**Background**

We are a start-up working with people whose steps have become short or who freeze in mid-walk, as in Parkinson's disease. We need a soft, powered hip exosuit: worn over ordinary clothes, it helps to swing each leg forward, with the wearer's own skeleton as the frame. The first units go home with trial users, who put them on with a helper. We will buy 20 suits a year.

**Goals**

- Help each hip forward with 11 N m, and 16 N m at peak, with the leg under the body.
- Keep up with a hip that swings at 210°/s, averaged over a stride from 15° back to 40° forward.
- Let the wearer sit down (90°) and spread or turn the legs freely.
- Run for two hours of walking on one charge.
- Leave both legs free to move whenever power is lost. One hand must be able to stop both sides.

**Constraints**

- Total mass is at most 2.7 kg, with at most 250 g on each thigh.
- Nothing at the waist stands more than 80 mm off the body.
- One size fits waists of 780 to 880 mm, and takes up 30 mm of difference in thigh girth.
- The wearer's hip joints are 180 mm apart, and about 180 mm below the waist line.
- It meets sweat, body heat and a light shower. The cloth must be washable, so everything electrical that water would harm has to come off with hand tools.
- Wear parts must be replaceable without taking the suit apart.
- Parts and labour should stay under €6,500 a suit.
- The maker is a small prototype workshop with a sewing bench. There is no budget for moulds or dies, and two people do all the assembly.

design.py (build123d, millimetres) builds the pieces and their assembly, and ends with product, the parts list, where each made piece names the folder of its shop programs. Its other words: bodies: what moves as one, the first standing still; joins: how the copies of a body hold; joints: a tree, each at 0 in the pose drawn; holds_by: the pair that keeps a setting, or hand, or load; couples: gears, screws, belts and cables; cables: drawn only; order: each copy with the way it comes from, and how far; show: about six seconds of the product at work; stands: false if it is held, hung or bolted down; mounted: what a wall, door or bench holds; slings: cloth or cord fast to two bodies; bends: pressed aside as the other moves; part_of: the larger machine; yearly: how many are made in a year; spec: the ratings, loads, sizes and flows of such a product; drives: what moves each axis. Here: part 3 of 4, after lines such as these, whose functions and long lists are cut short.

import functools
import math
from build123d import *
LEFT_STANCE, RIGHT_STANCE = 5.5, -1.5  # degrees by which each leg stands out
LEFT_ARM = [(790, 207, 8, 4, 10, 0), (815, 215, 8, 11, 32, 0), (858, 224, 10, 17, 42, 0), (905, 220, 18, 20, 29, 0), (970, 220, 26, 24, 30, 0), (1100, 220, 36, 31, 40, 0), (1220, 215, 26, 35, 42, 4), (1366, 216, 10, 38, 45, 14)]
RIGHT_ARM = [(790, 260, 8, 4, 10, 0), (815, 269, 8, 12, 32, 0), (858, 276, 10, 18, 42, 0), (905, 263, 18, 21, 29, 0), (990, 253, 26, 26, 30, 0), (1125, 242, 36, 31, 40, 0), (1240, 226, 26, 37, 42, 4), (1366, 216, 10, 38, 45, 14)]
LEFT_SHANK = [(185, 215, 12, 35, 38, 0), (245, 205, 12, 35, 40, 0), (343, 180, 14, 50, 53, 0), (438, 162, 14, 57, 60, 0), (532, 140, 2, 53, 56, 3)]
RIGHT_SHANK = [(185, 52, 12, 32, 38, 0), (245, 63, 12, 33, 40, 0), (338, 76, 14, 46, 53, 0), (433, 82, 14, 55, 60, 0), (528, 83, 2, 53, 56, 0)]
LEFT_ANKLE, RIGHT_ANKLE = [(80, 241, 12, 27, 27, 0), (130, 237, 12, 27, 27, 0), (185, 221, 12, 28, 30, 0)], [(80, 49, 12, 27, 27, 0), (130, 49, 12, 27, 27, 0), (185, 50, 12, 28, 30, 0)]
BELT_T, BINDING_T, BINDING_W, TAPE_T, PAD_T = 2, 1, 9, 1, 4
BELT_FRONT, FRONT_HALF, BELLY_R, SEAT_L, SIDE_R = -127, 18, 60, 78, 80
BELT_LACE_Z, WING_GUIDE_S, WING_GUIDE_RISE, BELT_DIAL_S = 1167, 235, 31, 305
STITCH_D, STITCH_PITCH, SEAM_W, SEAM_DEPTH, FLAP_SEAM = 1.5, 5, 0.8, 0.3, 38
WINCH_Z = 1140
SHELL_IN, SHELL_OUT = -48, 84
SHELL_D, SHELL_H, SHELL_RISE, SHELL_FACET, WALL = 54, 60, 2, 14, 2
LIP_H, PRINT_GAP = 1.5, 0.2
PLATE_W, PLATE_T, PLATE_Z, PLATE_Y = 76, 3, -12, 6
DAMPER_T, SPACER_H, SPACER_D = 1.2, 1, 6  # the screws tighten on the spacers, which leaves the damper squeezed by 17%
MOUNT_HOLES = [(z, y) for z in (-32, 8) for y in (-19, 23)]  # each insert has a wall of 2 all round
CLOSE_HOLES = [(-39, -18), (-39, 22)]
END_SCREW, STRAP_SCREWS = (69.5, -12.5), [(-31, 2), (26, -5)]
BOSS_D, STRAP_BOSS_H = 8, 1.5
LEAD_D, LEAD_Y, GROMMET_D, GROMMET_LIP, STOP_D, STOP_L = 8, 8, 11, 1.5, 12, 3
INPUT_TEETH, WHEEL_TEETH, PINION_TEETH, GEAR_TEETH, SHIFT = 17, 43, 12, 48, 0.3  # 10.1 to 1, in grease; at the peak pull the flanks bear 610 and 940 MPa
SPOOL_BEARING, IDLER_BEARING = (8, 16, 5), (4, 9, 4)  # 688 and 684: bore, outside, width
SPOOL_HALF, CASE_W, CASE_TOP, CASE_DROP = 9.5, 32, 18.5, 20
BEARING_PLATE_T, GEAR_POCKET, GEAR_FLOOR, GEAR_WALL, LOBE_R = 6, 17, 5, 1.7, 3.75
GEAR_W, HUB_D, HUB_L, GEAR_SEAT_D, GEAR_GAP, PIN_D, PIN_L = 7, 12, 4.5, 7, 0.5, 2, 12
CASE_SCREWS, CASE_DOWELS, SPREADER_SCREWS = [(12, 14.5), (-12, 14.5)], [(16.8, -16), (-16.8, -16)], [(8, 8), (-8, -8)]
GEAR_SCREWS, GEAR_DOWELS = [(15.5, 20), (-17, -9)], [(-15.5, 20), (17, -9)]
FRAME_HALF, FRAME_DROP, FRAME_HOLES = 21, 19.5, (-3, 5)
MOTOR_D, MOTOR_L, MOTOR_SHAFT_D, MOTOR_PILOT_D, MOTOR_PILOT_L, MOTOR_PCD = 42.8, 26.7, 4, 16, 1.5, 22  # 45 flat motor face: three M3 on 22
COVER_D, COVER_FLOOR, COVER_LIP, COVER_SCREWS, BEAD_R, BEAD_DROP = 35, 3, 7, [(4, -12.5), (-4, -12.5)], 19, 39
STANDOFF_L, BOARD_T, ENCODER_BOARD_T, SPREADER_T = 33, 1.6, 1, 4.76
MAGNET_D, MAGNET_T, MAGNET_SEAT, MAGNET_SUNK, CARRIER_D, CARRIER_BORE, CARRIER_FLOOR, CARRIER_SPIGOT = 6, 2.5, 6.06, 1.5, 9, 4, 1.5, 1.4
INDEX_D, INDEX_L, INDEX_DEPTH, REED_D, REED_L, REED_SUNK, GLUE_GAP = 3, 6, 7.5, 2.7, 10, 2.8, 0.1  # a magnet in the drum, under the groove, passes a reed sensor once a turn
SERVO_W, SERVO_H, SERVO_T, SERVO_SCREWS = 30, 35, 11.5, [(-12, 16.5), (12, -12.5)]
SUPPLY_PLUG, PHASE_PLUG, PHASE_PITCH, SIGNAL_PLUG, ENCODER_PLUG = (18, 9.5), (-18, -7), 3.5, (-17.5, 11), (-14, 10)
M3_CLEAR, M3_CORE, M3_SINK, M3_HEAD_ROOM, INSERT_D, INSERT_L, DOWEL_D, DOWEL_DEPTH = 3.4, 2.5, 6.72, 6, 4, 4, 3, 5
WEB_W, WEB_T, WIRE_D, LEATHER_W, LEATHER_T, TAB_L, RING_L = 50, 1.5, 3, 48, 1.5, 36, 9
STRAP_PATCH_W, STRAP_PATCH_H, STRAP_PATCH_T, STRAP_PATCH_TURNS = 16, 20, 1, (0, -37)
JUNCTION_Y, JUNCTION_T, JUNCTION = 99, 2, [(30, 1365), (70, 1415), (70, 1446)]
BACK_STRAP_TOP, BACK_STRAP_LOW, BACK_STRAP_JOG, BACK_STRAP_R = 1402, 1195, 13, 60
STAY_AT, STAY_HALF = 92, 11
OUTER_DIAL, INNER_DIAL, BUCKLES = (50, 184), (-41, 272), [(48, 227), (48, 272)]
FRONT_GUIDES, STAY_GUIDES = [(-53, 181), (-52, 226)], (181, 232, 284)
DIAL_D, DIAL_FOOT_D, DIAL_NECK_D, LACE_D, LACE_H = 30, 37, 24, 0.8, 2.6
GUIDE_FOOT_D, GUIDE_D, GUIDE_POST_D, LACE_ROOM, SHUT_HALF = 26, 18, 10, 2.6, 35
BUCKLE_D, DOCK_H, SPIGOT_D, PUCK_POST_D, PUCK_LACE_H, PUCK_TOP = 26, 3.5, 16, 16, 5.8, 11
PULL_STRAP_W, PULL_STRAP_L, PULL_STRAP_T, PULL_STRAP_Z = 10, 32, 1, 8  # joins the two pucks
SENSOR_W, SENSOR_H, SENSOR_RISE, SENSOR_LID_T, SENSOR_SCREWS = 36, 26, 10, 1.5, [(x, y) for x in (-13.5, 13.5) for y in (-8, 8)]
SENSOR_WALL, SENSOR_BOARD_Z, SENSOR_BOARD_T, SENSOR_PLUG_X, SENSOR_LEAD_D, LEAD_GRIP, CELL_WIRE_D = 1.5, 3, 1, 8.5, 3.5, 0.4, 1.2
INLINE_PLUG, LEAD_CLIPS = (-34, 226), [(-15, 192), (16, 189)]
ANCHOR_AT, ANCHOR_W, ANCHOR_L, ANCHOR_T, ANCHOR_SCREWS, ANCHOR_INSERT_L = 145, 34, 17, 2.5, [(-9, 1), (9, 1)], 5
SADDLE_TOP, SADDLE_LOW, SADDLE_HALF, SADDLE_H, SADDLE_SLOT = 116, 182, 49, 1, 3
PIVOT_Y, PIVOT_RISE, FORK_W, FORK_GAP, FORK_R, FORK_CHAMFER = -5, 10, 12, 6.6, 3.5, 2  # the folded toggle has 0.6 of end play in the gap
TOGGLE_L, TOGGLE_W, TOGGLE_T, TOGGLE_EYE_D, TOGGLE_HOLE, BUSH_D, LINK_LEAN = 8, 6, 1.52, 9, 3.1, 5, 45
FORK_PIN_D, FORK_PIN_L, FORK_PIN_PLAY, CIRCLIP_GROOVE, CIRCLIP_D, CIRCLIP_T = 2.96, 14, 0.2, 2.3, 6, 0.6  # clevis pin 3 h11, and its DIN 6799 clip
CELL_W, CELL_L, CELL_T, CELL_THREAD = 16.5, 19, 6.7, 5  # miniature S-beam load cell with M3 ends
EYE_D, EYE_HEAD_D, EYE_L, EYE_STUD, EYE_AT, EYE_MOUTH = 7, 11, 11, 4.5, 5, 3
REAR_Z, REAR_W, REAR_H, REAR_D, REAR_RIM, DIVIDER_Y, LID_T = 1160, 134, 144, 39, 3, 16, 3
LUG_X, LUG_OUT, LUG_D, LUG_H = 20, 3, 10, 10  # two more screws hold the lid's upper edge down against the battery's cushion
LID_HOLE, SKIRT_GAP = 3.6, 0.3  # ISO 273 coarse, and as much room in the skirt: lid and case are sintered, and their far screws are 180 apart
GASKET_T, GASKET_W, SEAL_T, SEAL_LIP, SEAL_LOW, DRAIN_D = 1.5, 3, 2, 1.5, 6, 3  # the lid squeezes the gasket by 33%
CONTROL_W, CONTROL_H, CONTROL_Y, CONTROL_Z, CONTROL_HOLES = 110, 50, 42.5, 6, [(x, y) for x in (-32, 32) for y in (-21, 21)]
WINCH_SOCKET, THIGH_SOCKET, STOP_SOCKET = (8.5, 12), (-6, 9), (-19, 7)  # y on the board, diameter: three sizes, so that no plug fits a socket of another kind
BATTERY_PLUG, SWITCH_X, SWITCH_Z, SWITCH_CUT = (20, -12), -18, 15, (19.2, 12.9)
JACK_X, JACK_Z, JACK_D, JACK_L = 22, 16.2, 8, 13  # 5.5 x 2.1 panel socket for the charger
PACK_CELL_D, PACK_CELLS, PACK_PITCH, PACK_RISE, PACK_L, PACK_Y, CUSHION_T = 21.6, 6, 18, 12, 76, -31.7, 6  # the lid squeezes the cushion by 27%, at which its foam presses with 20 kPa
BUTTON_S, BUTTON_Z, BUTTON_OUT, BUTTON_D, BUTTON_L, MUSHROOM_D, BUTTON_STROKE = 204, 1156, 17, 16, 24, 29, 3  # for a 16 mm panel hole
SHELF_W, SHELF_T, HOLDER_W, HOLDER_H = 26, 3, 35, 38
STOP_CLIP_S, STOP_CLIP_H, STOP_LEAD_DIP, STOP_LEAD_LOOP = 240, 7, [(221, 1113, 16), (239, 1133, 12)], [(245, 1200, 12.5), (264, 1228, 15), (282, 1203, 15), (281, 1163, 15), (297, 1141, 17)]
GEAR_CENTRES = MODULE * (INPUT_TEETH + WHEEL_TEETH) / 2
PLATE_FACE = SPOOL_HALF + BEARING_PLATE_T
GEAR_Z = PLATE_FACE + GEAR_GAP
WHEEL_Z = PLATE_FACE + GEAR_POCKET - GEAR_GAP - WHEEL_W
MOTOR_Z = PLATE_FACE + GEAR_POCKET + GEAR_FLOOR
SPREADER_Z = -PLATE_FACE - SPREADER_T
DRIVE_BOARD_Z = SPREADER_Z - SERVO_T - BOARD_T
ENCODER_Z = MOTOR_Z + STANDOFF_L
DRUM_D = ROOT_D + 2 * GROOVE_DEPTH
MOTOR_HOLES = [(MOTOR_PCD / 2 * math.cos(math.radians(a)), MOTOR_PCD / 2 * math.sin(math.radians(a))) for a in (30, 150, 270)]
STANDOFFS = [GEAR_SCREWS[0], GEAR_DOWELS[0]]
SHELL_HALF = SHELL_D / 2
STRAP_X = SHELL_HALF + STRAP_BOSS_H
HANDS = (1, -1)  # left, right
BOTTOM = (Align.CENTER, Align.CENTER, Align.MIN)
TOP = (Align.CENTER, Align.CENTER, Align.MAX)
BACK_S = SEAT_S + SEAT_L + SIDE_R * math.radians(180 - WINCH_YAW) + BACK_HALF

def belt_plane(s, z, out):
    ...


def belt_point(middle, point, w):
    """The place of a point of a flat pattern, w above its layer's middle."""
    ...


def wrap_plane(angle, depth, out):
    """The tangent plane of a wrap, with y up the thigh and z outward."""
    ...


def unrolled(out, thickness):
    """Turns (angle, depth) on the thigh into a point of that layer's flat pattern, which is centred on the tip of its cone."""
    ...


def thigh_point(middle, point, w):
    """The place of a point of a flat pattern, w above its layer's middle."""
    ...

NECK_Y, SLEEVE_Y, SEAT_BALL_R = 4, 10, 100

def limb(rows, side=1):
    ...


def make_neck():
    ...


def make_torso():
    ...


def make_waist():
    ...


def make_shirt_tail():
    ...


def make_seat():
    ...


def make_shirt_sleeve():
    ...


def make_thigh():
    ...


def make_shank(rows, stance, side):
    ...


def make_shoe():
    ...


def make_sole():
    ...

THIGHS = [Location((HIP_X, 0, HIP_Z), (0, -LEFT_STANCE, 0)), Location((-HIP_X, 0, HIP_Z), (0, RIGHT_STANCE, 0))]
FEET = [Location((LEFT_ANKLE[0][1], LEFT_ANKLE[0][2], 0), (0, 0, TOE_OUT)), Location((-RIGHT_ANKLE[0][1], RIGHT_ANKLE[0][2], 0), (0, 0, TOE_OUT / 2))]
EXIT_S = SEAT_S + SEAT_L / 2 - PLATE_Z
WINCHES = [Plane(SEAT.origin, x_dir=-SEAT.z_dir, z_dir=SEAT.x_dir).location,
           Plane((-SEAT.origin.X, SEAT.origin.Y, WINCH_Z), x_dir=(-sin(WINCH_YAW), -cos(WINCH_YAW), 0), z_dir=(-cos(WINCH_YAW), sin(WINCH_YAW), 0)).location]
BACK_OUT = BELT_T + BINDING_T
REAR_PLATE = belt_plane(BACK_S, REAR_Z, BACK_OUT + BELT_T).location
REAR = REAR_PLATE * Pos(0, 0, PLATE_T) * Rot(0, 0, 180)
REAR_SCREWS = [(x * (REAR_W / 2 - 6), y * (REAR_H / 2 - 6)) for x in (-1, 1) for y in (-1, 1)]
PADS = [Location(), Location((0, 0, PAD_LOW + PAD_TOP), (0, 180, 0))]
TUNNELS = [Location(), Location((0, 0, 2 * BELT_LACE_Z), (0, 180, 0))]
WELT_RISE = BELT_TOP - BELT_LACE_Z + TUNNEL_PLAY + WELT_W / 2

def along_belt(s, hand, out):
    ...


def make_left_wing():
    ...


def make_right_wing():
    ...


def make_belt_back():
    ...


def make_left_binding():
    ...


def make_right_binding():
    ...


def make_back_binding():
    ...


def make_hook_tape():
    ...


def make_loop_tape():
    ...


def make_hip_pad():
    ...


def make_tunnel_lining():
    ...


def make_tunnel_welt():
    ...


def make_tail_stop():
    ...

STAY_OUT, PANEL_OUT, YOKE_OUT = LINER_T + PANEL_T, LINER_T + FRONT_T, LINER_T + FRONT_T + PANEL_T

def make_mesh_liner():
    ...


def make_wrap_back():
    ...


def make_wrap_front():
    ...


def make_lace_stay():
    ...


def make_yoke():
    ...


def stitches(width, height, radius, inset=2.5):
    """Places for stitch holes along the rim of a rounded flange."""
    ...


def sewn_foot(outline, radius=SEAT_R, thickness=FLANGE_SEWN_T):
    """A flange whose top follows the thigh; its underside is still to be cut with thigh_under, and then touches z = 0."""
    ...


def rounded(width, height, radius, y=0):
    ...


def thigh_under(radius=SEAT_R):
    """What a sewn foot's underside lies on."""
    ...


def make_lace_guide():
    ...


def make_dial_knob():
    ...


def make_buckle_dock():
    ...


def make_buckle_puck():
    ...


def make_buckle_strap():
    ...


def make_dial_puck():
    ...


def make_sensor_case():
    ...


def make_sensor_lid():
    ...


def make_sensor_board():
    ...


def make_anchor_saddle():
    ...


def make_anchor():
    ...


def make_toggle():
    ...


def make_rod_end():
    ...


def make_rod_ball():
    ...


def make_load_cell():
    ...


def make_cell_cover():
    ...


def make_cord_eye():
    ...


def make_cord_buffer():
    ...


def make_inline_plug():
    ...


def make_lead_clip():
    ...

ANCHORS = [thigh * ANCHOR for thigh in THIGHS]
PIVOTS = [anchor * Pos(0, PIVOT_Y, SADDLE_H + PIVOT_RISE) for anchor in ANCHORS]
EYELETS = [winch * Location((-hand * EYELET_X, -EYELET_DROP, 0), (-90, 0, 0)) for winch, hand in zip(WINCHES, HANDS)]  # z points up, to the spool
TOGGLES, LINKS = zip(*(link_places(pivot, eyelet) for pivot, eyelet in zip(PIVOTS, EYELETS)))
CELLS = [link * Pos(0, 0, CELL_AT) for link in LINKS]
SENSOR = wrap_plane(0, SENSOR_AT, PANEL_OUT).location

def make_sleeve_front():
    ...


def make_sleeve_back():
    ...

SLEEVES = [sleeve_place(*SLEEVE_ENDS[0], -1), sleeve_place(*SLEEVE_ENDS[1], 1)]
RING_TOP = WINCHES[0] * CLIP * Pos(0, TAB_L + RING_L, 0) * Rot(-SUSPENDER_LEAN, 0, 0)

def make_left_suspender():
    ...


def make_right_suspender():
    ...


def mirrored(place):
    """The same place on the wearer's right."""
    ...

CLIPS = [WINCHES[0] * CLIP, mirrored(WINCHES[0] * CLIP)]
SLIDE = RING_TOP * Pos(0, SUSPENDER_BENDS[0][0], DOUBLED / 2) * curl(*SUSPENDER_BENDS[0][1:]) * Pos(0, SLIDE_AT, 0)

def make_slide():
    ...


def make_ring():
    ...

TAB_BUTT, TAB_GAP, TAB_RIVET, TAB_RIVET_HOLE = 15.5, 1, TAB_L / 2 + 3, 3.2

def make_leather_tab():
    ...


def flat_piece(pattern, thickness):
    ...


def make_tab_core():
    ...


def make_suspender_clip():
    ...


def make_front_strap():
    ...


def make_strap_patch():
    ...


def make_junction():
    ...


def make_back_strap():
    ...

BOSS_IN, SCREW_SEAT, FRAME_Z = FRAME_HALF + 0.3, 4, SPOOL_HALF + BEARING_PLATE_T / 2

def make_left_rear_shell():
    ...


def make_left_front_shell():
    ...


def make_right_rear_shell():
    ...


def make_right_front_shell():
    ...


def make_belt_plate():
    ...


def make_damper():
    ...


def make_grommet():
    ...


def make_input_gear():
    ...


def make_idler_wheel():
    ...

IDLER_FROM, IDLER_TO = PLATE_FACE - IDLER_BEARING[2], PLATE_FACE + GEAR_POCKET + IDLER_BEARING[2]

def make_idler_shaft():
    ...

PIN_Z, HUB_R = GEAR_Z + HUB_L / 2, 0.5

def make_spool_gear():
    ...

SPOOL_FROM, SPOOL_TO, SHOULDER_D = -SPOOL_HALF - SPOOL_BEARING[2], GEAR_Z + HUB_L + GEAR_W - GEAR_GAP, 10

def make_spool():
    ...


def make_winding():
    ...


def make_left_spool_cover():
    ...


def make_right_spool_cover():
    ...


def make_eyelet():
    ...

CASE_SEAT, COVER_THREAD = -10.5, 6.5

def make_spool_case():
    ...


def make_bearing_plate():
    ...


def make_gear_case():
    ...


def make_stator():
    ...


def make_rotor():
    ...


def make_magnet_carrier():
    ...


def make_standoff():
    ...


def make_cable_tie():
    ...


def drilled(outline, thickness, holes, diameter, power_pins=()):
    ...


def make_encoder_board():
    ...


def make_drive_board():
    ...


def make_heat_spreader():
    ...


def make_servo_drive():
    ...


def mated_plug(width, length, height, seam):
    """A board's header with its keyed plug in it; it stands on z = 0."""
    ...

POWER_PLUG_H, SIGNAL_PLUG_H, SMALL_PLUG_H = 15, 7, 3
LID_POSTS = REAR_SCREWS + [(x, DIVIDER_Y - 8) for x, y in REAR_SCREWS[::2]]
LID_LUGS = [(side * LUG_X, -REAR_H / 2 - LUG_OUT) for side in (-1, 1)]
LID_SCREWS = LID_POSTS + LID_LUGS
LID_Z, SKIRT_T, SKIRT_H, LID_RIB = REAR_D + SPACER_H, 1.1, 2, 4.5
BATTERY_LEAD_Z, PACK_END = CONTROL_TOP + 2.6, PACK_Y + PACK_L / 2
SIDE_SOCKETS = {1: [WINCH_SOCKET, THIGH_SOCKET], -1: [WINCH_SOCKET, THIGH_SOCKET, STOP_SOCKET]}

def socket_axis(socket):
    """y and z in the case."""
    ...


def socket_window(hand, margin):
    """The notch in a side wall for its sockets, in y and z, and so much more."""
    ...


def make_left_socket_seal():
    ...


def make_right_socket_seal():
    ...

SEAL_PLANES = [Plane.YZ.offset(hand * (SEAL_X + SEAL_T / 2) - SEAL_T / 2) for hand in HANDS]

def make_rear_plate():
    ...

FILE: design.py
def rear_rim(grow=0):
    """The case's outline with its lugs, and so much more."""
    with BuildSketch() as outline:
        RectangleRounded(REAR_W + 2 * grow, REAR_H + 2 * grow, 6 + grow)
        for x, y in LID_LUGS:
            SlotCenterPoint((x, -REAR_H / 2), (x, y), LUG_D + 2 * grow)
    return outline.sketch


def make_rear_case():
    windows = [[plane * socket_window(hand, margin) for margin in (SEAL_LIP + 1.5, SEAL_LIP, 0)] for plane, hand in zip(SEAL_PLANES, HANDS)]
    with BuildPart() as case:
        extrude(rounded(REAR_W, REAR_H, 6), amount=REAR_D)
        extrude(Pos(0, 0, REAR_D) * rear_rim(), amount=-LUG_H)
        extrude(Pos(0, 0, WALL) * rounded(REAR_W - 2 * WALL, REAR_H - 2 * WALL, 6 - WALL), amount=REAR_D, mode=Mode.SUBTRACT)
        with Locations((0, DIVIDER_Y)):
            Box(REAR_W - WALL, WALL, REAR_D - 4, align=BOTTOM)
        with Locations((-35, DIVIDER_Y), (35, DIVIDER_Y)):
            Box(WALL, DIVIDER_Y - PACK_END - PRINT_GAP, REAR_D - 6, align=(Align.CENTER, Align.MAX, Align.MIN))
        for frame, groove, notch in windows:
            extrude(Pos(-1, 0, 0) * frame, amount=SEAL_T + 2, dir=(1, 0, 0))
            extrude(Pos(PRINT_GAP / 2, 0, 0) * groove, amount=SEAL_T - PRINT_GAP, dir=(1, 0, 0), mode=Mode.SUBTRACT)
            extrude(notch, amount=SEAL_T + 2, both=True, mode=Mode.SUBTRACT)
        with Locations([(x, y, REAR_D) for x, y in LID_POSTS]):
            Cylinder(BOSS_D / 2 + 0.7, REAR_D - 1, align=TOP)
        with Locations([(x, y, REAR_D) for x, y in LID_SCREWS]):
            Cylinder(INSERT_D / 2, INSERT_L + 1.5, align=TOP, mode=Mode.SUBTRACT)
        with Locations(REAR_SCREWS):
            Cylinder(INSERT_D / 2, INSERT_L + 2, align=BOTTOM, mode=Mode.SUBTRACT)
        with Locations([(x, CONTROL_Y + y, CONTROL_Z) for x, y in CONTROL_HOLES]):
            Cylinder(BOSS_D / 2, CONTROL_Z - 1, align=TOP)
            Cylinder(INSERT_D / 2, INSERT_L + 1, align=TOP, mode=Mode.SUBTRACT)
        with Locations((BATTERY_PLUG[0] - 2, DIVIDER_Y, WALL)):
            Box(22, WALL, REAR_D, align=BOTTOM, mode=Mode.SUBTRACT)
        with Locations((SWITCH_X, REAR_H / 2, SWITCH_Z)):
            Box(SWITCH_CUT[0], 2 * WALL, SWITCH_CUT[1], mode=Mode.SUBTRACT)
        with Locations(Location((JACK_X, REAR_H / 2, JACK_Z), (-90, 0, 0))):
            Hole(JACK_D / 2 + PRINT_GAP, WALL)
        with Locations(Location((0, REAR_H / 2, WALL + DRAIN_D), (-90, 0, 0))):
            Hole(DRAIN_D / 2, WALL)
    return case.part


def gasket_pattern():
    with BuildSketch() as pattern:
        RectangleRounded(REAR_W, REAR_H, 6)
        offset(amount=-GASKET_W, mode=Mode.SUBTRACT)
        with Locations(LID_SCREWS):
            Circle(LUG_D / 2)
            Circle(SPACER_D / 2 + PRINT_GAP, mode=Mode.SUBTRACT)
    return pattern.face()


def make_lid_gasket():
    return flat_piece(gasket_pattern(), GASKET_T)


def make_rear_lid():
    with BuildPart() as lid:  # its skirt sheds the rain; the screws tighten on the spacers
        extrude(Pos(0, 0, LID_Z - SKIRT_H) * rear_rim(SKIRT_GAP + SKIRT_T), amount=SKIRT_H + LID_T)
        chamfer(lid.faces().sort_by(Axis.Z)[-1].edges(), 1)
        extrude(Pos(0, 0, LID_Z) * rear_rim(SKIRT_GAP), amount=-SKIRT_H, mode=Mode.SUBTRACT)
        with Locations((0, DIVIDER_Y, LID_Z)):
            Box(REAR_W - 2 * BOSS_D, WALL, LID_RIB, align=TOP)
            Box(WALL, REAR_H / 2 - DIVIDER_Y - BOSS_D, LID_RIB, align=(Align.CENTER, Align.MIN, Align.MAX))
        with Locations([(x, y, LID_Z) for x, y in LID_SCREWS]):
            Cylinder(SPACER_D / 2, SPACER_H, align=TOP)
            Hole(LID_HOLE / 2)
    return lid.part


def controller_outline():
    return rounded(CONTROL_W, CONTROL_H, 2).face()


BATTERY_PINS = [(BATTERY_PLUG[0] + x, BATTERY_PLUG[1] + 9) for x in (-2.5, 2.5)]


def make_controller_board():
    return drilled(controller_outline(), BOARD_T, CONTROL_HOLES, 3.2, BATTERY_PINS)


NOSE_L = REAR_W / 2 - CONTROL_W / 2 + 1


def make_socket(diameter):
    with BuildPart() as socket:  # z outward from the board's edge
        Box(diameter + 2, diameter + 2, 14, align=TOP)
        Cylinder(diameter / 2, NOSE_L, align=BOTTOM)
        with Locations((0, 0, NOSE_L)):
            Cylinder(diameter / 2 - 1.5, 10, align=TOP, mode=Mode.SUBTRACT)
    return socket.part


def plug_length(diameter):
    return 2 * diameter


def make_plug(diameter):
    with BuildPart() as plug:
        with BuildSketch(Plane.XZ):
            r, length = diameter / 2, plug_length(diameter)
            Polygon((0, -9.5), (r - 1.9, -9.5), (r - 1.49, -9), (r - 1.49, 0), (r, 0), (r + 0.5, 1), (r + 0.5, length / 2), (r, length / 2), (r, 0.7 * length), (r - 1.3, length), (0, length), align=None)
        revolve(axis=Axis.Z)
    return plug.part


def make_battery():
    cells = [((k - (PACK_CELLS - 1) / 2) * PACK_PITCH, PACK_RISE * (1 - k % 2)) for k in range(PACK_CELLS)]
    with BuildPart() as pack:  # staggered cells in a shrink sleeve; every other one lies on the case's floor
        with BuildSketch(Plane.XZ):
            with Locations(cells):
                Circle(PACK_CELL_D / 2)
            Polygon(cells[1], cells[-1], cells[-2], cells[0], align=None)
        extrude(amount=PACK_L / 2, both=True)
    return pack.part


def cushion_pattern():
    return rounded(100, 56, 6).face()


def make_battery_cushion():
    return flat_piece(cushion_pattern(), CUSHION_T)


def make_switch():
    with BuildPart() as switch:
        Box(21, 15, 2, align=BOTTOM)
        Box(19, 12.7, 11, align=TOP)
        with Locations((-3.5, 0, -11), (3.5, 0, -11)):
            Box(0.8, 4.8, 6.1, align=TOP)
        with BuildSketch(Plane.XZ):
            Polygon((-8.3, 2), (8.3, 2), (8.3, 5.09), (-8.3, 3.08), align=None)
        extrude(amount=5, both=True)
    return switch.part


# ======== Stop button; y is up, z runs away from the belt

HOLDER = belt_plane(2 * BACK_S - BUTTON_S, BUTTON_Z, BELT_T).location
BUTTON = HOLDER * Location((0, 0, BUTTON_OUT), (-90, 0, 0))

STOP_CLIP = belt_plane(2 * BACK_S - STOP_CLIP_S, BELT_LACE_Z, BELT_T).location
BEZEL_H = 6


def make_stop_holder():
    seat, middle, reach = SIDE_R + BELT_T, 5 - HOLDER_H / 2, BUTTON_OUT + SHELF_W / 2
    foot, rim = sewn_foot(rounded(HOLDER_W, HOLDER_H, 5, y=middle), seat, SENSOR_WALL), stitches(HOLDER_W, HOLDER_H, 5, inset=2.2)
    with BuildPart() as holder:
        with BuildSketch(Plane.ZY):
            Polygon((-4, 0), (-4, 10 - HOLDER_H), (2, 10 - HOLDER_H), (BUTTON_OUT, -SHELF_T), (BUTTON_OUT, 0), align=None)
        extrude(amount=SHELF_W / 2, both=True)
        with Locations((0, -SHELF_T)):
            Box(SHELF_W - 2 * WALL, HOLDER_H, 2 * reach, align=(Align.CENTER, Align.MAX, Align.CENTER), mode=Mode.SUBTRACT)
        add(foot)
        with Locations(Location((0, 0, BUTTON_OUT), (-90, 0, 0))):
            Cylinder(SHELF_W / 2, SHELF_T, align=TOP)
            Hole(BUTTON_D / 2 + PRINT_GAP / 2)
        add(thigh_under(seat), mode=Mode.SUBTRACT)
        with Locations([p + Vector(0, middle) for p in rim]):
            Cylinder(STITCH_D / 2, 12, mode=Mode.SUBTRACT)
    return holder.part


def make_stop_clip():
    with BuildPart() as clip:  # the lead runs along y
        Box(9, 10, STOP_CLIP_H, align=BOTTOM)
        fillet(clip.edges().filter_by(Axis.Y).group_by(Axis.Z)[-1], 2.5)
        with Locations(Location((0, 0, STOP_CLIP_H / 2), (90, 0, 0))):
            Hole((SENSOR_LEAD_D - PRINT_GAP) / 2)
        with Locations((0, 0, STOP_CLIP_H / 2)):
            Box(SENSOR_LEAD_D - 1, 10, STOP_CLIP_H, align=BOTTOM, mode=Mode.SUBTRACT)
    return clip.part


def make_stop_button():
    r = BUTTON_D / 2
    return turned((0, -BUTTON_L), (3, -BUTTON_L), (r - 0.6, 3 - BUTTON_L), (r - 0.6, -9), (r, -9), (r, 0), (r + 3, 0), (r + 3, BEZEL_H), (5.05, BEZEL_H), (5.05, -BUTTON_STROKE), (0, -BUTTON_STROKE))


def make_stop_mushroom():
    r, low = MUSHROOM_D / 2, BEZEL_H + BUTTON_STROKE
    with BuildPart() as mushroom:
        with BuildSketch(Plane.XZ):
            with BuildLine():
                Polyline((0, low + 9), (0, 0), (5, 0), (5, low), (r, low), (r, low + 5))
                TangentArc((0, low + 9), (r, low + 5), tangent=(1, 0))
            make_face()
        revolve(axis=Axis.Z)
    return mushroom.part


# ======== Standard parts

def hex_socket(size, top, depth):
    with BuildPart() as key:
        with BuildSketch(Plane.XY.offset(top)):
            RegularPolygon(size / 2, 6, major_radius=False)
        extrude(amount=-depth)
    return key.part


def turned(*profile, socket=None):
    with BuildPart() as part:
        with BuildSketch(Plane.XZ):
            Polygon(*profile, align=None)
        revolve(axis=Axis.Z)
        if socket:
            add(socket, mode=Mode.SUBTRACT)
    return part.part


def shank(d, length):
    return [(0, -length), (0.38 * d, -length), (d / 2, 0.12 * d - length)]


def cap_screw(d, length):
    head, key = {2: (1.9, 1.5), 3: (2.75, 2.5)}[d]
    return turned(*shank(d, length), (d / 2, 0), (head, 0), (head, 0.9 * d), (head - 0.08 * d, d), (0, d), socket=hex_socket(key, d, 0.55 * d))


def sunk_screw(length):
    return turned(*shank(3, length), (1.5, -1.86), (M3_SINK / 2, 0), (0, 0), socket=hex_socket(2, 0, 1.3))


def button_screw(length):
    return turned(*shank(3, length), (1.5, 0), (2.85, 0), (2.85, 0.25), (2.6, 0.66), (2, 1.25), (1.25, 1.65), (0, 1.65), socket=hex_socket(2, 1.65, 1))


def spring_pin(d, length):
    bore, end = 0.2 * d, length / 2
    return turned((bore, -end), (d / 2 - 0.15, -end), (d / 2, 0.35 - end), (d / 2, end - 0.35), (d / 2 - 0.15, end), (bore, end))


def charge_socket():
    return turned((0, -JACK_L), (3.25, -JACK_L), (3.25, -8), (JACK_D / 2, -8), (JACK_D / 2, 0), (5, 0), (5, 2), (2.9, 2), (2.9, -7), (1, -7), (1, 0.5), (0, 0.5))


def nut(bore, flats, height):
    with BuildPart() as part:
        with BuildSketch():
            RegularPolygon(flats / 2, 6, major_radius=False)
            Circle(bore / 2, mode=Mode.SUBTRACT)
        extrude(amount=height)
    return part.part


def dowel(length):
    return turned((0, 0), (1.2, 0), (1.5, 0.3), (1.5, length - 0.3), (1.2, length), (0, length))


def clevis_pin():
    r, neck, start = FORK_PIN_D / 2, CIRCLIP_GROOVE / 2, -FORK_W - FORK_PIN_PLAY
    end = start - CIRCLIP_T - 0.05
    return turned((0, -FORK_PIN_L), (r - 0.3, -FORK_PIN_L), (r, 0.3 - FORK_PIN_L), (r, end), (neck, end), (neck, start), (r, start), (r, 0), (2.5, 0), (2.5, 0.7), (2.2, 1), (0, 1))


def circlip():
    with BuildPart() as clip:
        with BuildSketch():
            Circle(CIRCLIP_D / 2)
            Circle(CIRCLIP_GROOVE / 2, mode=Mode.SUBTRACT)
            Rectangle(CIRCLIP_D, 0.84 * CIRCLIP_GROOVE, align=(Align.MIN, Align.CENTER), mode=Mode.SUBTRACT)
        extrude(amount=CIRCLIP_T)
    return clip.part


def slug(diameter, length):
    return turned((0, 0), (diameter / 2, 0), (diameter / 2, length), (0, length))


def sleeve(bore, outside, start, end):
    return turned((bore / 2, start), (outside / 2, start), (outside / 2, end), (bore / 2, end))


def inner_ring(bore, outside, width):
    return sleeve(bore, bore + 0.32 * (outside - bore), 0, width)


def outer_ring(bore, outside, width):
    inside, r = (bore + 0.38 * (outside - bore)) / 2, outside / 2
    return turned((inside, 0), (r - 0.3, 0), (r, 0.3), (r, width - 0.3), (r - 0.3, width), (inside, width))


def rivet(grip):
    head = [(2.62, 0), (2.3, 0.8), (1.4, 1.5), (0, 1.8)]
    return turned(*((r, -grip - z) for r, z in head[::-1]), (1.5, -grip), (1.5, 0), *head)


# ======== Assembly: copy 1 is on the wearer's left, copy 2 on the right

FLIP, PHASE, UPRIGHT = Rot(180, 0, 0), Rot(0, 0, 90), Rot(-90, 0, 0)
SENSORS = [THIGHS[0] * SENSOR, THIGHS[1] * SENSOR * Rot(0, 0, 180)]
PLATES = [place := belt_plane(EXIT_S + PLATE_Z, WINCH_Z + PLATE_Y, BELT_T).location, mirrored(place)]
CONTROL = REAR * Pos(0, CONTROL_Y, CONTROL_Z)


def drive(z, *places, turn=Location()):
    """Places (x, y) at z in both drives."""
    return [winch * Pos(x, y, z) * turn for winch in WINCHES for x, y in places or [(0, 0)]]


def shells(x, places, way):
    """Places (z, y) at x in both shells, with z toward the rear (way 1) or the front (-1)."""
    return [winch * Location((hand * x, y, z), (0, hand * way * 90, 0)) for winch, hand in zip(WINCHES, HANDS) for z, y in places]


def wraps(places, out):
    return [thigh * wrap_plane(hand * angle, depth, out).location for thigh, hand in zip(THIGHS, HANDS) for angle, depth in places]


def facing(side):
    """Turns the shut side of a guide or buckle to +x or -x."""
    return Rot(0, 0, 90 - 90 * side)


def laced(posts):
    """Guides or buckles on both wraps: angle, depth, out, and the side on which the lace passes behind them."""
    return [thigh * wrap_plane(hand * angle, depth, out).location * facing(hand * side) for thigh, hand in zip(THIGHS, HANDS) for angle, depth, out, side in posts]


def belted(posts):
    """The same on both sides of the belt: s, z, out and side."""
    return [belt_plane(BACK_S - hand * (BACK_S - s), z, out).location * facing(hand * side) for hand in HANDS for s, z, out, side in posts]


def within(frames, z, places=((0, 0),)):
    return [frame * Pos(x, y, z) for frame in frames for x, y in places]


def sockets(socket, out=0):
    y, z = socket_axis(socket)
    return [REAR * Location((hand * (CONTROL_W / 2 + out), y, z), (0, hand * 90, 0)) for hand in HANDS if socket in SIDE_SOCKETS[hand]]


def copies(piece, *places):
    return [place * piece for some in places for place in some]


WRAP_GUIDES = [*((side * STAY_AT, depth, STAY_OUT, side) for side in HANDS for depth in STAY_GUIDES), (*FRONT_GUIDES[0], YOKE_OUT, 1), (*FRONT_GUIDES[1], PANEL_OUT, 1)]
WRAP_DOCKS = [(*OUTER_DIAL, YOKE_OUT, -1), *((*place, PANEL_OUT, -1) for place in BUCKLES)]
BELT_GUIDES = [(WING_GUIDE_S, BELT_LACE_Z + way * WING_GUIDE_RISE, BELT_T, -1) for way in (1, -1)]
BELT_DIAL = (BELT_DIAL_S, BELT_LACE_Z, BACK_OUT + BELT_T, 1)
DIALS, BUCKLE_PLACES = laced(WRAP_DOCKS[:1]) + laced([(*INNER_DIAL, PANEL_OUT, 1)]) + belted([BELT_DIAL]), laced(WRAP_DOCKS[1:])
IDLER, SHEATH_END, TIE_Z = (0, GEAR_CENTRES), SHELL_OUT - WALL - GROMMET_LIP - STOP_L, MOTOR_Z + 4.5
ACROSS, NUT_H = Rot(0, 90, 0), 1.5
FORK_PINS, TOGGLE_EYES = [pivot * ACROSS for pivot in PIVOTS], [toggle * Pos(0, 0, TOGGLE_L) * UPRIGHT for toggle in TOGGLES]
STRAP_PATCHES = [winch * Location((-hand * (STRAP_X + WEB_T + STRAP_PATCH_T / 2), y, z), (0, -90, 0)) * Rot(0, 0, turn) for winch, hand in zip(WINCHES, HANDS) for (z, y), turn in zip(STRAP_SCREWS, STRAP_PATCH_TURNS)]
SWITCH = REAR * Location((SWITCH_X, REAR_H / 2, SWITCH_Z), (-90, 0, 0))
JACK = REAR * Location((JACK_X, REAR_H / 2, JACK_Z), (-90, 0, 0))

if __name__ == "__main__":
    m3_insert, knob, dock = sleeve(3, INSERT_D, -INSERT_L, 0), make_dial_knob(), make_buckle_dock()
    assembly = Compound(children=[
        Location() * make_waist(),  # Mannequin waist-1
        Location() * make_torso(),  # Mannequin torso-1
        Location() * make_neck(),  # Mannequin neck-1
        *copies(make_shirt_sleeve(), [Pos(0, SLEEVE_Y, 0) * Rot(0, 0, turn) for turn in (0, 180)]),  # Shirt sleeve
        Location() * limb(LEFT_ARM),  # Mannequin left arm-1
        Location() * limb(RIGHT_ARM, -1),  # Mannequin right arm-1
        Location() * make_shirt_tail(),  # Shirt tail-1
        Location() * make_seat(),  # Leggings seat-1
        *copies(make_thigh(), THIGHS),  # Mannequin thigh
        Location() * make_shank(LEFT_SHANK, LEFT_STANCE, 1),  # Mannequin left shank-1
        Location() * make_shank(RIGHT_SHANK, RIGHT_STANCE, -1),  # Mannequin right shank-1
        Location() * limb(LEFT_ANKLE),  # Mannequin left ankle-1
        Location() * limb(RIGHT_ANKLE, -1),  # Mannequin right ankle-1
        *copies(make_shoe(), FEET),  # Shoe
        *copies(make_sole(), FEET),  # Sole

        Location() * make_left_wing(),  # Left wing-1
        Location() * make_right_wing(),  # Right wing-1
        Location() * make_belt_back(),  # Belt back-1
        Location() * make_left_binding(),  # Left binding-1
        Location() * make_right_binding(),  # Right binding-1
        *copies(make_back_binding(), [Location(), Location((0, 0, 2 * REAR_Z), (0, 180, 0))]),  # Back binding
        Location() * make_hook_tape(),  # Hook tape-1
        Location() * make_loop_tape(),  # Loop tape-1
        *copies(make_hip_pad(), PADS),  # Hip pad
        *copies(make_tunnel_lining(), TUNNELS),  # Tunnel lining
        *copies(make_tunnel_welt(), within(TUNNELS, WELT_RISE), within(TUNNELS, -WELT_RISE)),  # Tunnel welt
        *copies(make_tail_stop(), within(TUNNELS, WING_GUIDE_RISE), within(TUNNELS, -WING_GUIDE_RISE)),  # Tail stop
        *copies(make_belt_plate(), PLATES),  # Belt plate
        *copies(make_damper(), within(PLATES, PLATE_T)),  # Damper
        *copies(sunk_screw(8), shells(SHELL_HALF + SPACER_H + PLATE_T, MOUNT_HOLES, 1)),  # Mount screw

        WINCHES[0] * make_left_rear_shell(),  # Left rear shell-1
        WINCHES[0] * make_left_front_shell(),  # Left front shell-1
        WINCHES[1] * make_right_rear_shell(),  # Right rear shell-1
        WINCHES[1] * make_right_front_shell(),  # Right front shell-1
        *copies(m3_insert, shells(SHELL_HALF, MOUNT_HOLES, 1)),  # Mount insert
        *copies(m3_insert, shells(0, [END_SCREW], -1)),  # End insert
        *copies(m3_insert, shells(0, CLOSE_HOLES, 1)),  # Shell insert
        *copies(m3_insert, shells(-STRAP_X, STRAP_SCREWS, -1)),  # Strap insert
        *copies(cap_screw(3, 8), shells(SCREW_SEAT, CLOSE_HOLES, 1)),  # Shell screw
        *copies(cap_screw(3, 8), shells(-SCREW_SEAT, [END_SCREW], -1)),  # End screw
        *copies(sunk_screw(12), shells(SHELL_HALF, [(FRAME_Z, y) for y in FRAME_HOLES], 1)),  # Frame screw
        *copies(make_grommet(), drive(SHELL_OUT, (0, LEAD_Y))),  # Grommet
        *copies(sleeve(LEAD_D, STOP_D, 0, STOP_L), drive(SHEATH_END, (0, LEAD_Y))),  # Lead stop
        *copies(make_front_strap(), [winch * Location((x, 0, 0), (0, -90, 0)) for winch, x in zip(WINCHES, (-STRAP_X, STRAP_X + WEB_T))]),  # Front strap
        *copies(make_strap_patch(), within(STRAP_PATCHES, -STRAP_PATCH_T / 2)),  # Strap patch
        *copies(sleeve(3.2, 7, 0, 0.5), shells(-STRAP_X - WEB_T - STRAP_PATCH_T, STRAP_SCREWS, -1)),  # Strap washer
        *copies(button_screw(8), shells(-STRAP_X - WEB_T - STRAP_PATCH_T - 0.5, STRAP_SCREWS, -1)),  # Strap screw

        *copies(make_bearing_plate(), drive(SPOOL_HALF)),  # Bearing plate
        *copies(make_spool_case(), drive(0)),  # Spool case
        *copies(make_gear_case(), drive(PLATE_FACE)),  # Gear case
        *copies(dowel(10), drive(SPOOL_HALF - DOWEL_DEPTH, *CASE_DOWELS)),  # Spool case dowel
        *copies(dowel(10), drive(PLATE_FACE - DOWEL_DEPTH, *GEAR_DOWELS)),  # Gear case dowel
        *copies(cap_screw(3, 25), drive(CASE_SEAT, *CASE_SCREWS, turn=FLIP)),  # Spool case screw
        *copies(sunk_screw(12), drive(SPOOL_HALF, *GEAR_SCREWS, turn=FLIP)),  # Gear case screw
        *copies(make_spool(), drive(0, turn=PHASE)),  # Spool
        *copies(slug(INDEX_D, INDEX_L), drive(0, (0, DRUM_D / 2 - INDEX_DEPTH), turn=UPRIGHT)),  # Index magnet
        *copies(slug(REED_D, REED_L), drive(0, (0, CASE_TOP - REED_SUNK), turn=UPRIGHT)),  # Index sensor
        *copies(make_winding(), [winch * Rot(0, 90 - 90 * hand, -90) for winch, hand in zip(WINCHES, HANDS)]),  # Cord winding
        WINCHES[0] * make_left_spool_cover(),  # Left spool cover-1
        WINCHES[1] * make_right_spool_cover(),  # Right spool cover-1
        *copies(cap_screw(3, 8), [winch * Location((x, -CASE_DROP - COVER_FLOOR, z), (90, 0, 0)) for winch in WINCHES for x, z in COVER_SCREWS]),  # Cover screw
        *copies(make_eyelet(), EYELETS),  # Eyelet
        *copies(outer_ring(*SPOOL_BEARING), drive(SPOOL_FROM), drive(SPOOL_HALF)),  # Spool bearing outer
        *copies(inner_ring(*SPOOL_BEARING), drive(SPOOL_FROM), drive(SPOOL_HALF)),  # Spool bearing inner
        *copies(make_spool_gear(), drive(GEAR_Z, turn=PHASE)),  # Spool gear
        *copies(spring_pin(PIN_D, PIN_L), drive(PIN_Z, turn=UPRIGHT)),  # Gear pin
        *copies(make_idler_shaft(), drive(0, IDLER, turn=PHASE * Rot(0, 0, 180 / PINION_TEETH))),  # Idler shaft
        *copies(make_idler_wheel(), drive(WHEEL_Z, IDLER, turn=PHASE)),  # Idler wheel
        *copies(outer_ring(*IDLER_BEARING), drive(IDLER_FROM, IDLER), drive(PLATE_FACE + GEAR_POCKET, IDLER)),  # Idler bearing outer
        *copies(inner_ring(*IDLER_BEARING), drive(IDLER_FROM, IDLER), drive(PLATE_FACE + GEAR_POCKET, IDLER)),  # Idler bearing inner
        *copies(make_input_gear(), drive(WHEEL_Z, turn=PHASE)),  # Input gear
        *copies(make_stator(), drive(MOTOR_Z)),  # Motor stator
        *copies(make_rotor(), drive(MOTOR_Z)),  # Motor rotor
        *copies(sunk_screw(10), drive(MOTOR_Z - GEAR_FLOOR, *MOTOR_HOLES, turn=FLIP)),  # Motor screw
        *copies(make_magnet_carrier(), drive(MOTOR_Z + MOTOR_L)),  # Magnet carrier
        *copies(slug(MAGNET_D, MAGNET_T), drive(MOTOR_Z + MOTOR_L + CARRIER_FLOOR)),  # Encoder magnet
        *copies(make_standoff(), drive(MOTOR_Z, *STANDOFFS)),  # Standoff
        *copies(make_cable_tie(), drive(TIE_Z), drive(TIE_Z, turn=Rot(0, 180, 0))),  # Cable tie
        *copies(make_encoder_board(), drive(ENCODER_Z)),  # Encoder board
        *copies(mated_plug(5.5, 8, SMALL_PLUG_H, 2), drive(ENCODER_Z + ENCODER_BOARD_T, ENCODER_PLUG)),  # Encoder plug
        *copies(cap_screw(3, 6), drive(ENCODER_Z + ENCODER_BOARD_T, *STANDOFFS)),  # Encoder screw
        *copies(make_heat_spreader(), drive(SPREADER_Z)),  # Heat spreader
        *copies(sunk_screw(10), drive(SPREADER_Z, *SPREADER_SCREWS, turn=FLIP)),  # Spreader screw
        *copies(make_servo_drive(), drive(DRIVE_BOARD_Z + BOARD_T)),  # Servo drive
        *copies(make_drive_board(), drive(DRIVE_BOARD_Z)),  # Drive board
        *copies(mated_plug(5, 14, POWER_PLUG_H, 7), drive(DRIVE_BOARD_Z + BOARD_T, SUPPLY_PLUG)),  # Supply plug
        *copies(mated_plug(5, 11.5, POWER_PLUG_H, 7), drive(DRIVE_BOARD_Z + BOARD_T, PHASE_PLUG)),  # Phase plug
        *copies(mated_plug(4.2, 13.25, SIGNAL_PLUG_H, 4), drive(DRIVE_BOARD_Z + BOARD_T, SIGNAL_PLUG)),  # Signal plug
        *copies(cap_screw(2, 16), drive(DRIVE_BOARD_Z, *SERVO_SCREWS, turn=FLIP)),  # Servo screw

        *copies(make_sleeve_front(), SLEEVES),  # Sleeve front
        *copies(make_sleeve_back(), [place * FLIP for place in SLEEVES]),  # Sleeve back

        *copies(make_suspender_clip(), CLIPS),  # Suspender clip
        *copies(make_ring(), [clip * FLIP for clip in CLIPS]),  # Clip ring
        *copies(make_leather_tab(), CLIPS),  # Leather tab
        *copies(make_tab_core(), within(CLIPS, -WIRE_D / 2)),  # Tab core
        *copies(rivet(WIRE_D + 2 * LEATHER_T), within(CLIPS, WIRE_D / 2 + LEATHER_T, [(0, TAB_RIVET)])),  # Tab rivet
        *copies(make_ring(), within(CLIPS, 0, [(0, TAB_L)])),  # Suspender ring
        RING_TOP * make_left_suspender(),  # Left suspender-1
        mirrored(RING_TOP) * make_right_suspender(),  # Right suspender-1
        *copies(make_slide(), [SLIDE, mirrored(SLIDE)]),  # Length slide
        Plane((0, JUNCTION_Y, 0), x_dir=(-1, 0, 0), z_dir=(0, 1, 0)).location * make_junction(),  # Junction patch-1
        Plane((0, JUNCTION_Y - WEB_T / 2, BACK_STRAP_TOP), x_dir=(1, 0, 0), z_dir=(0, 1, 0)).location * make_back_strap(),  # Back strap-1

        *copies(make_mesh_liner(), THIGHS),  # Mesh liner
        *copies(make_wrap_back(), [thigh * Rot(0, 0, 180) for thigh in THIGHS]),  # Wrap back
        *copies(make_wrap_front(), THIGHS),  # Wrap front
        *copies(make_yoke(), THIGHS),  # Yoke
        *copies(make_lace_stay(), [thigh * Rot(0, 0, hand * side * STAY_AT) for thigh, hand in zip(THIGHS, HANDS) for side in HANDS]),  # Lace stay
        *copies(make_lace_guide(), laced(WRAP_GUIDES), belted(BELT_GUIDES)),  # Lace guide
        *copies(dock, BUCKLE_PLACES),  # Buckle dock
        *copies(make_buckle_puck(), BUCKLE_PLACES),  # Buckle puck
        *copies(make_buckle_strap(), wraps([[sum(both) / 2 for both in zip(*BUCKLES)]], PANEL_OUT + PULL_STRAP_Z)),  # Buckle strap
        *copies(dock, DIALS),  # Dial dock
        *copies(make_dial_puck(), DIALS),  # Dial puck
        *copies(knob, within(DIALS, PUCK_TOP)),  # Puck knob
        *copies(make_anchor_saddle(), ANCHORS),  # Anchor saddle
        *copies(sleeve(3, INSERT_D, -ANCHOR_INSERT_L, 0), within(ANCHORS, SADDLE_H, ANCHOR_SCREWS)),  # Anchor insert
        *copies(make_anchor(), within(ANCHORS, SADDLE_H)),  # Anchor
        *copies(button_screw(8), within(ANCHORS, SADDLE_H + ANCHOR_T, ANCHOR_SCREWS)),  # Anchor screw
        *copies(clevis_pin(), within(FORK_PINS, FORK_W / 2)),  # Fork pin
        *copies(circlip(), within(FORK_PINS, -FORK_W / 2 - FORK_PIN_PLAY - CIRCLIP_T)),  # Fork pin clip
        *copies(make_toggle(), TOGGLES),  # Toggle
        *copies(sleeve(DOWEL_D, BUSH_D, 0, TOGGLE_W), within(FORK_PINS, -TOGGLE_W / 2)),  # Toggle bush
        *copies(rivet(8), within(TOGGLE_EYES, 4)),  # Toggle rivet
        *copies(make_rod_ball(), TOGGLE_EYES),  # Rod end ball
        *copies(make_rod_end(), LINKS),  # Rod end
        *copies(nut(3, 5.5, NUT_H), within(CELLS, -NUT_H)),  # Rod end nut
        *copies(make_load_cell(), CELLS),  # Load cell
        *copies(make_cell_cover(), CELLS),  # Load cell cover
        *copies(make_cord_eye(), within(CELLS, CELL_L)),  # Cord eye
        *copies(make_cord_buffer(), within(CELLS, CELL_L + EYE_L)),  # Cord buffer
        *copies(make_sensor_case(), SENSORS),  # Sensor case
        *copies(sleeve(2, 3, -3, 0), within(SENSORS, SENSOR_BOARD_Z, SENSOR_SCREWS)),  # Sensor insert
        *copies(make_sensor_board(), within(SENSORS, SENSOR_BOARD_Z)),  # Sensor board
        *copies(mated_plug(5.5, 10, SMALL_PLUG_H, 2), within(SENSORS, SENSOR_BOARD_Z + SENSOR_BOARD_T, [(SENSOR_PLUG_X, 0)])),  # Sensor plug
        *copies(make_sensor_lid(), SENSORS),  # Sensor lid
        *copies(cap_screw(2, 10), within(SENSORS, SENSOR_RISE, SENSOR_SCREWS)),  # Sensor screw
        *copies(make_inline_plug(), wraps([INLINE_PLUG], PANEL_OUT + 3.5)),  # Load cell plug
        *copies(make_lead_clip(), wraps(LEAD_CLIPS, PANEL_OUT)),  # Lead clip

        REAR_PLATE * make_rear_plate(),  # Rear plate-1
        REAR * make_rear_case(),  # Rear case-1
        *copies(m3_insert, within([REAR * FLIP], 0, REAR_SCREWS)),  # Rear insert
        *copies(sunk_screw(8), within([REAR * FLIP], PLATE_T, REAR_SCREWS)),  # Rear screw
        *copies(m3_insert, within([REAR], REAR_D, LID_SCREWS)),  # Lid insert
        *copies(m3_insert, within([CONTROL], 0, CONTROL_HOLES)),  # Board insert
        CONTROL * make_controller_board(),  # Controller board-1
        *copies(button_screw(6), within([CONTROL], BOARD_T, CONTROL_HOLES)),  # Board screw
        *copies(make_socket(WINCH_SOCKET[1]), sockets(WINCH_SOCKET)),  # Winch socket
        *copies(make_socket(THIGH_SOCKET[1]), sockets(THIGH_SOCKET)),  # Thigh socket
        sockets(STOP_SOCKET)[0] * make_socket(STOP_SOCKET[1]),  # Stop socket-1
        REAR * SEAL_PLANES[0].location * make_left_socket_seal(),  # Left socket seal-1
        REAR * SEAL_PLANES[1].location * make_right_socket_seal(),  # Right socket seal-1
        *copies(make_plug(WINCH_SOCKET[1]), sockets(WINCH_SOCKET, NOSE_L)),  # Winch plug
        *copies(make_plug(THIGH_SOCKET[1]), sockets(THIGH_SOCKET, NOSE_L)),  # Thigh plug
        sockets(STOP_SOCKET, NOSE_L)[0] * make_plug(STOP_SOCKET[1]),  # Stop plug-1
        CONTROL * Pos(*BATTERY_PLUG, BOARD_T) * mated_plug(10.2, 20, 5.2, 4.4),  # Battery plug-1
        SWITCH * make_switch(),  # Power switch-1
        JACK * charge_socket(),  # Charge socket-1
        JACK * Pos(0, 0, -WALL - 4) * nut(JACK_D, 13, 4),  # Socket nut-1

        REAR * Pos(0, PACK_Y, WALL + PACK_CELL_D / 2) * make_battery(),  # Battery-1
        REAR * Pos(0, PACK_Y, LID_Z - CUSHION_T) * make_battery_cushion(),  # Battery cushion-1
        REAR * Pos(0, 0, LID_Z - GASKET_T) * make_lid_gasket(),  # Lid gasket-1
        REAR * make_rear_lid(),  # Rear lid-1
        *copies(button_screw(8), within([REAR], LID_Z + LID_T, LID_SCREWS)),  # Lid screw

        HOLDER * make_stop_holder(),  # Stop holder-1
        STOP_CLIP * make_stop_clip(),  # Stop lead clip-1
        BUTTON * make_stop_button(),  # Stop button-1
        BUTTON * make_stop_mushroom(),  # Stop mushroom-1
        BUTTON * Pos(0, 0, -SHELF_T) * sleeve(BUTTON_D, BUTTON_D + 3.5, -4, 0),  # Stop nut-1
    ])


# ======== Cords, laces and leads

SIDES = ("left", "right")
# angle, depth, out: the spare length of the load cell's lead hangs lower on the left
CELL_LOOPS = [[(-28, 260, 12.5), (-25, 285, 9.5), (-8, 311, 5.5), (19, 296, 8.5), (31, 260, 12.5)], [(-28, 258, 12.5), (-17, 274, 9.5), (3, 286, 7.5), (22, 279, 7.5), (30, 259, 13.5)]]
# on the anchor: the loop behind the load cell that lets it swing, and the way through the saddle
CELL_SLACK = [((0, 22.5, 2), (0, 1, -0.2)), ((5, 27.5, 1.5), (1, 0, 0)), ((10, 22.5, 1), (0, -1, 0)), ((0, 6, 0), (0, -1, 0)), ((0, -3, -0.2), (0, -1, 0)), ((0, -10, -2.6), (0, -1, 0))]


def spot(frame, *point):
    return (frame * Pos(*point)).position


def heading(frame, *way):
    return (spot(frame, *way) - frame.position).normalized()


def fixed(frame, point, way):
    return spot(frame, *point), heading(frame, *way)


def run(body, *stops):
    """A cable's points on one body; where a stop gives no direction, it follows its neighbours."""
    points = [stop[0] if isinstance(stop, tuple) else stop for stop in stops]
    through = []
    for k, stop in enumerate(stops):
        before, after = points[k] - points[max(k - 1, 0)], points[min(k + 1, len(points) - 1)] - points[k]
        way = stop[1] if isinstance(stop, tuple) else (before * after.length ** 2 + after * before.length ** 2 if 0 < k < len(stops) - 1 else before + after).normalized()
        through.append([body, [round(v, 2) for v in points[k]], [round(v, 3) for v in way]])
    return through


def cable(d, finish, *runs):
    return {"d": d, "finish": finish, "through": [stop for some in runs for stop in some]}


def lace(body, lay, dial, *posts):
    """From a dial round each post and back. Each is its point in the flat, the lace's height there and its radius; lay(point, height) gives a place."""
    nodes, stops = [dial, *posts, dial], []
    for i, (centre, height, radius) in enumerate(nodes):
        ways = [(b[0] - a[0]).normalized() for a, b in zip(nodes, nodes[1:])][max(i - 1, 0):i + 1]
        if len(ways) == 2:
            turn = math.degrees(math.atan2(ways[0].cross(ways[1]).Z, ways[0].dot(ways[1])))
            rim = [ways[0].rotate(Axis.Z, turn * n / 4 - math.copysign(90, turn)) for n in range(5)]
        else:
            rim = [ways[0] * (-1 if i else 1)]
        here = [centre + way * (radius + LACE_D / 2) + Vector(0, 0, height) for way in rim]
        stops += [stops[-1] + (here[0] - stops[-1]) * share for share in (0.12, 0.5, 0.88)] + here if stops else here
    return cable(LACE_D, "dark grey plastic", run(body, *(lay(Vector(p.X, p.Y), p.Z) for p in stops)))


def side_laces(k):
    hand, level, leg = HANDS[k], PANEL_OUT + LACE_H, f"{SIDES[k]} thigh"
    on_wrap = lambda point, height: spot(THIGHS[k], *thigh_point(level, point, height - level))
    on_waist = lambda point, height: belt_point(level, point, height - level)
    post = lambda place, d, height=LACE_H: (unrolled(level, 0)(hand * place[0], place[1]), place[2] + height, d / 2)
    belt_post = lambda place, d, height=LACE_H: (Vector(along_belt(place[0], hand, level), place[1]), place[2] + height, d / 2)
    top, middle, low, inner_top, inner_middle, inner_low, front_top, front_low = (post(place, GUIDE_POST_D) for place in WRAP_GUIDES)
    upper, lower = (post(place, PUCK_POST_D, PUCK_LACE_H) for place in WRAP_DOCKS[1:])
    return [lace(leg, on_wrap, post(WRAP_DOCKS[0], DIAL_NECK_D - LACE_D, PUCK_LACE_H), top, upper, low, lower, middle),
            # This lace leaves its puck higher, to clear the dock where the thigh is narrower.
            lace(leg, on_wrap, post((*INNER_DIAL, PANEL_OUT), DIAL_NECK_D - LACE_D, PUCK_LACE_H + LACE_D), inner_low, front_low, inner_top, front_top, inner_middle),
            lace("trunk", on_waist, belt_post(BELT_DIAL, DIAL_NECK_D - LACE_D, PUCK_LACE_H), *(belt_post(place, GUIDE_POST_D) for place in BELT_GUIDES))]


def plug_end(socket, k):
    return fixed(sockets(socket, NOSE_L)[k], (0, 0, plug_length(socket[1])), (0, 0, -1))
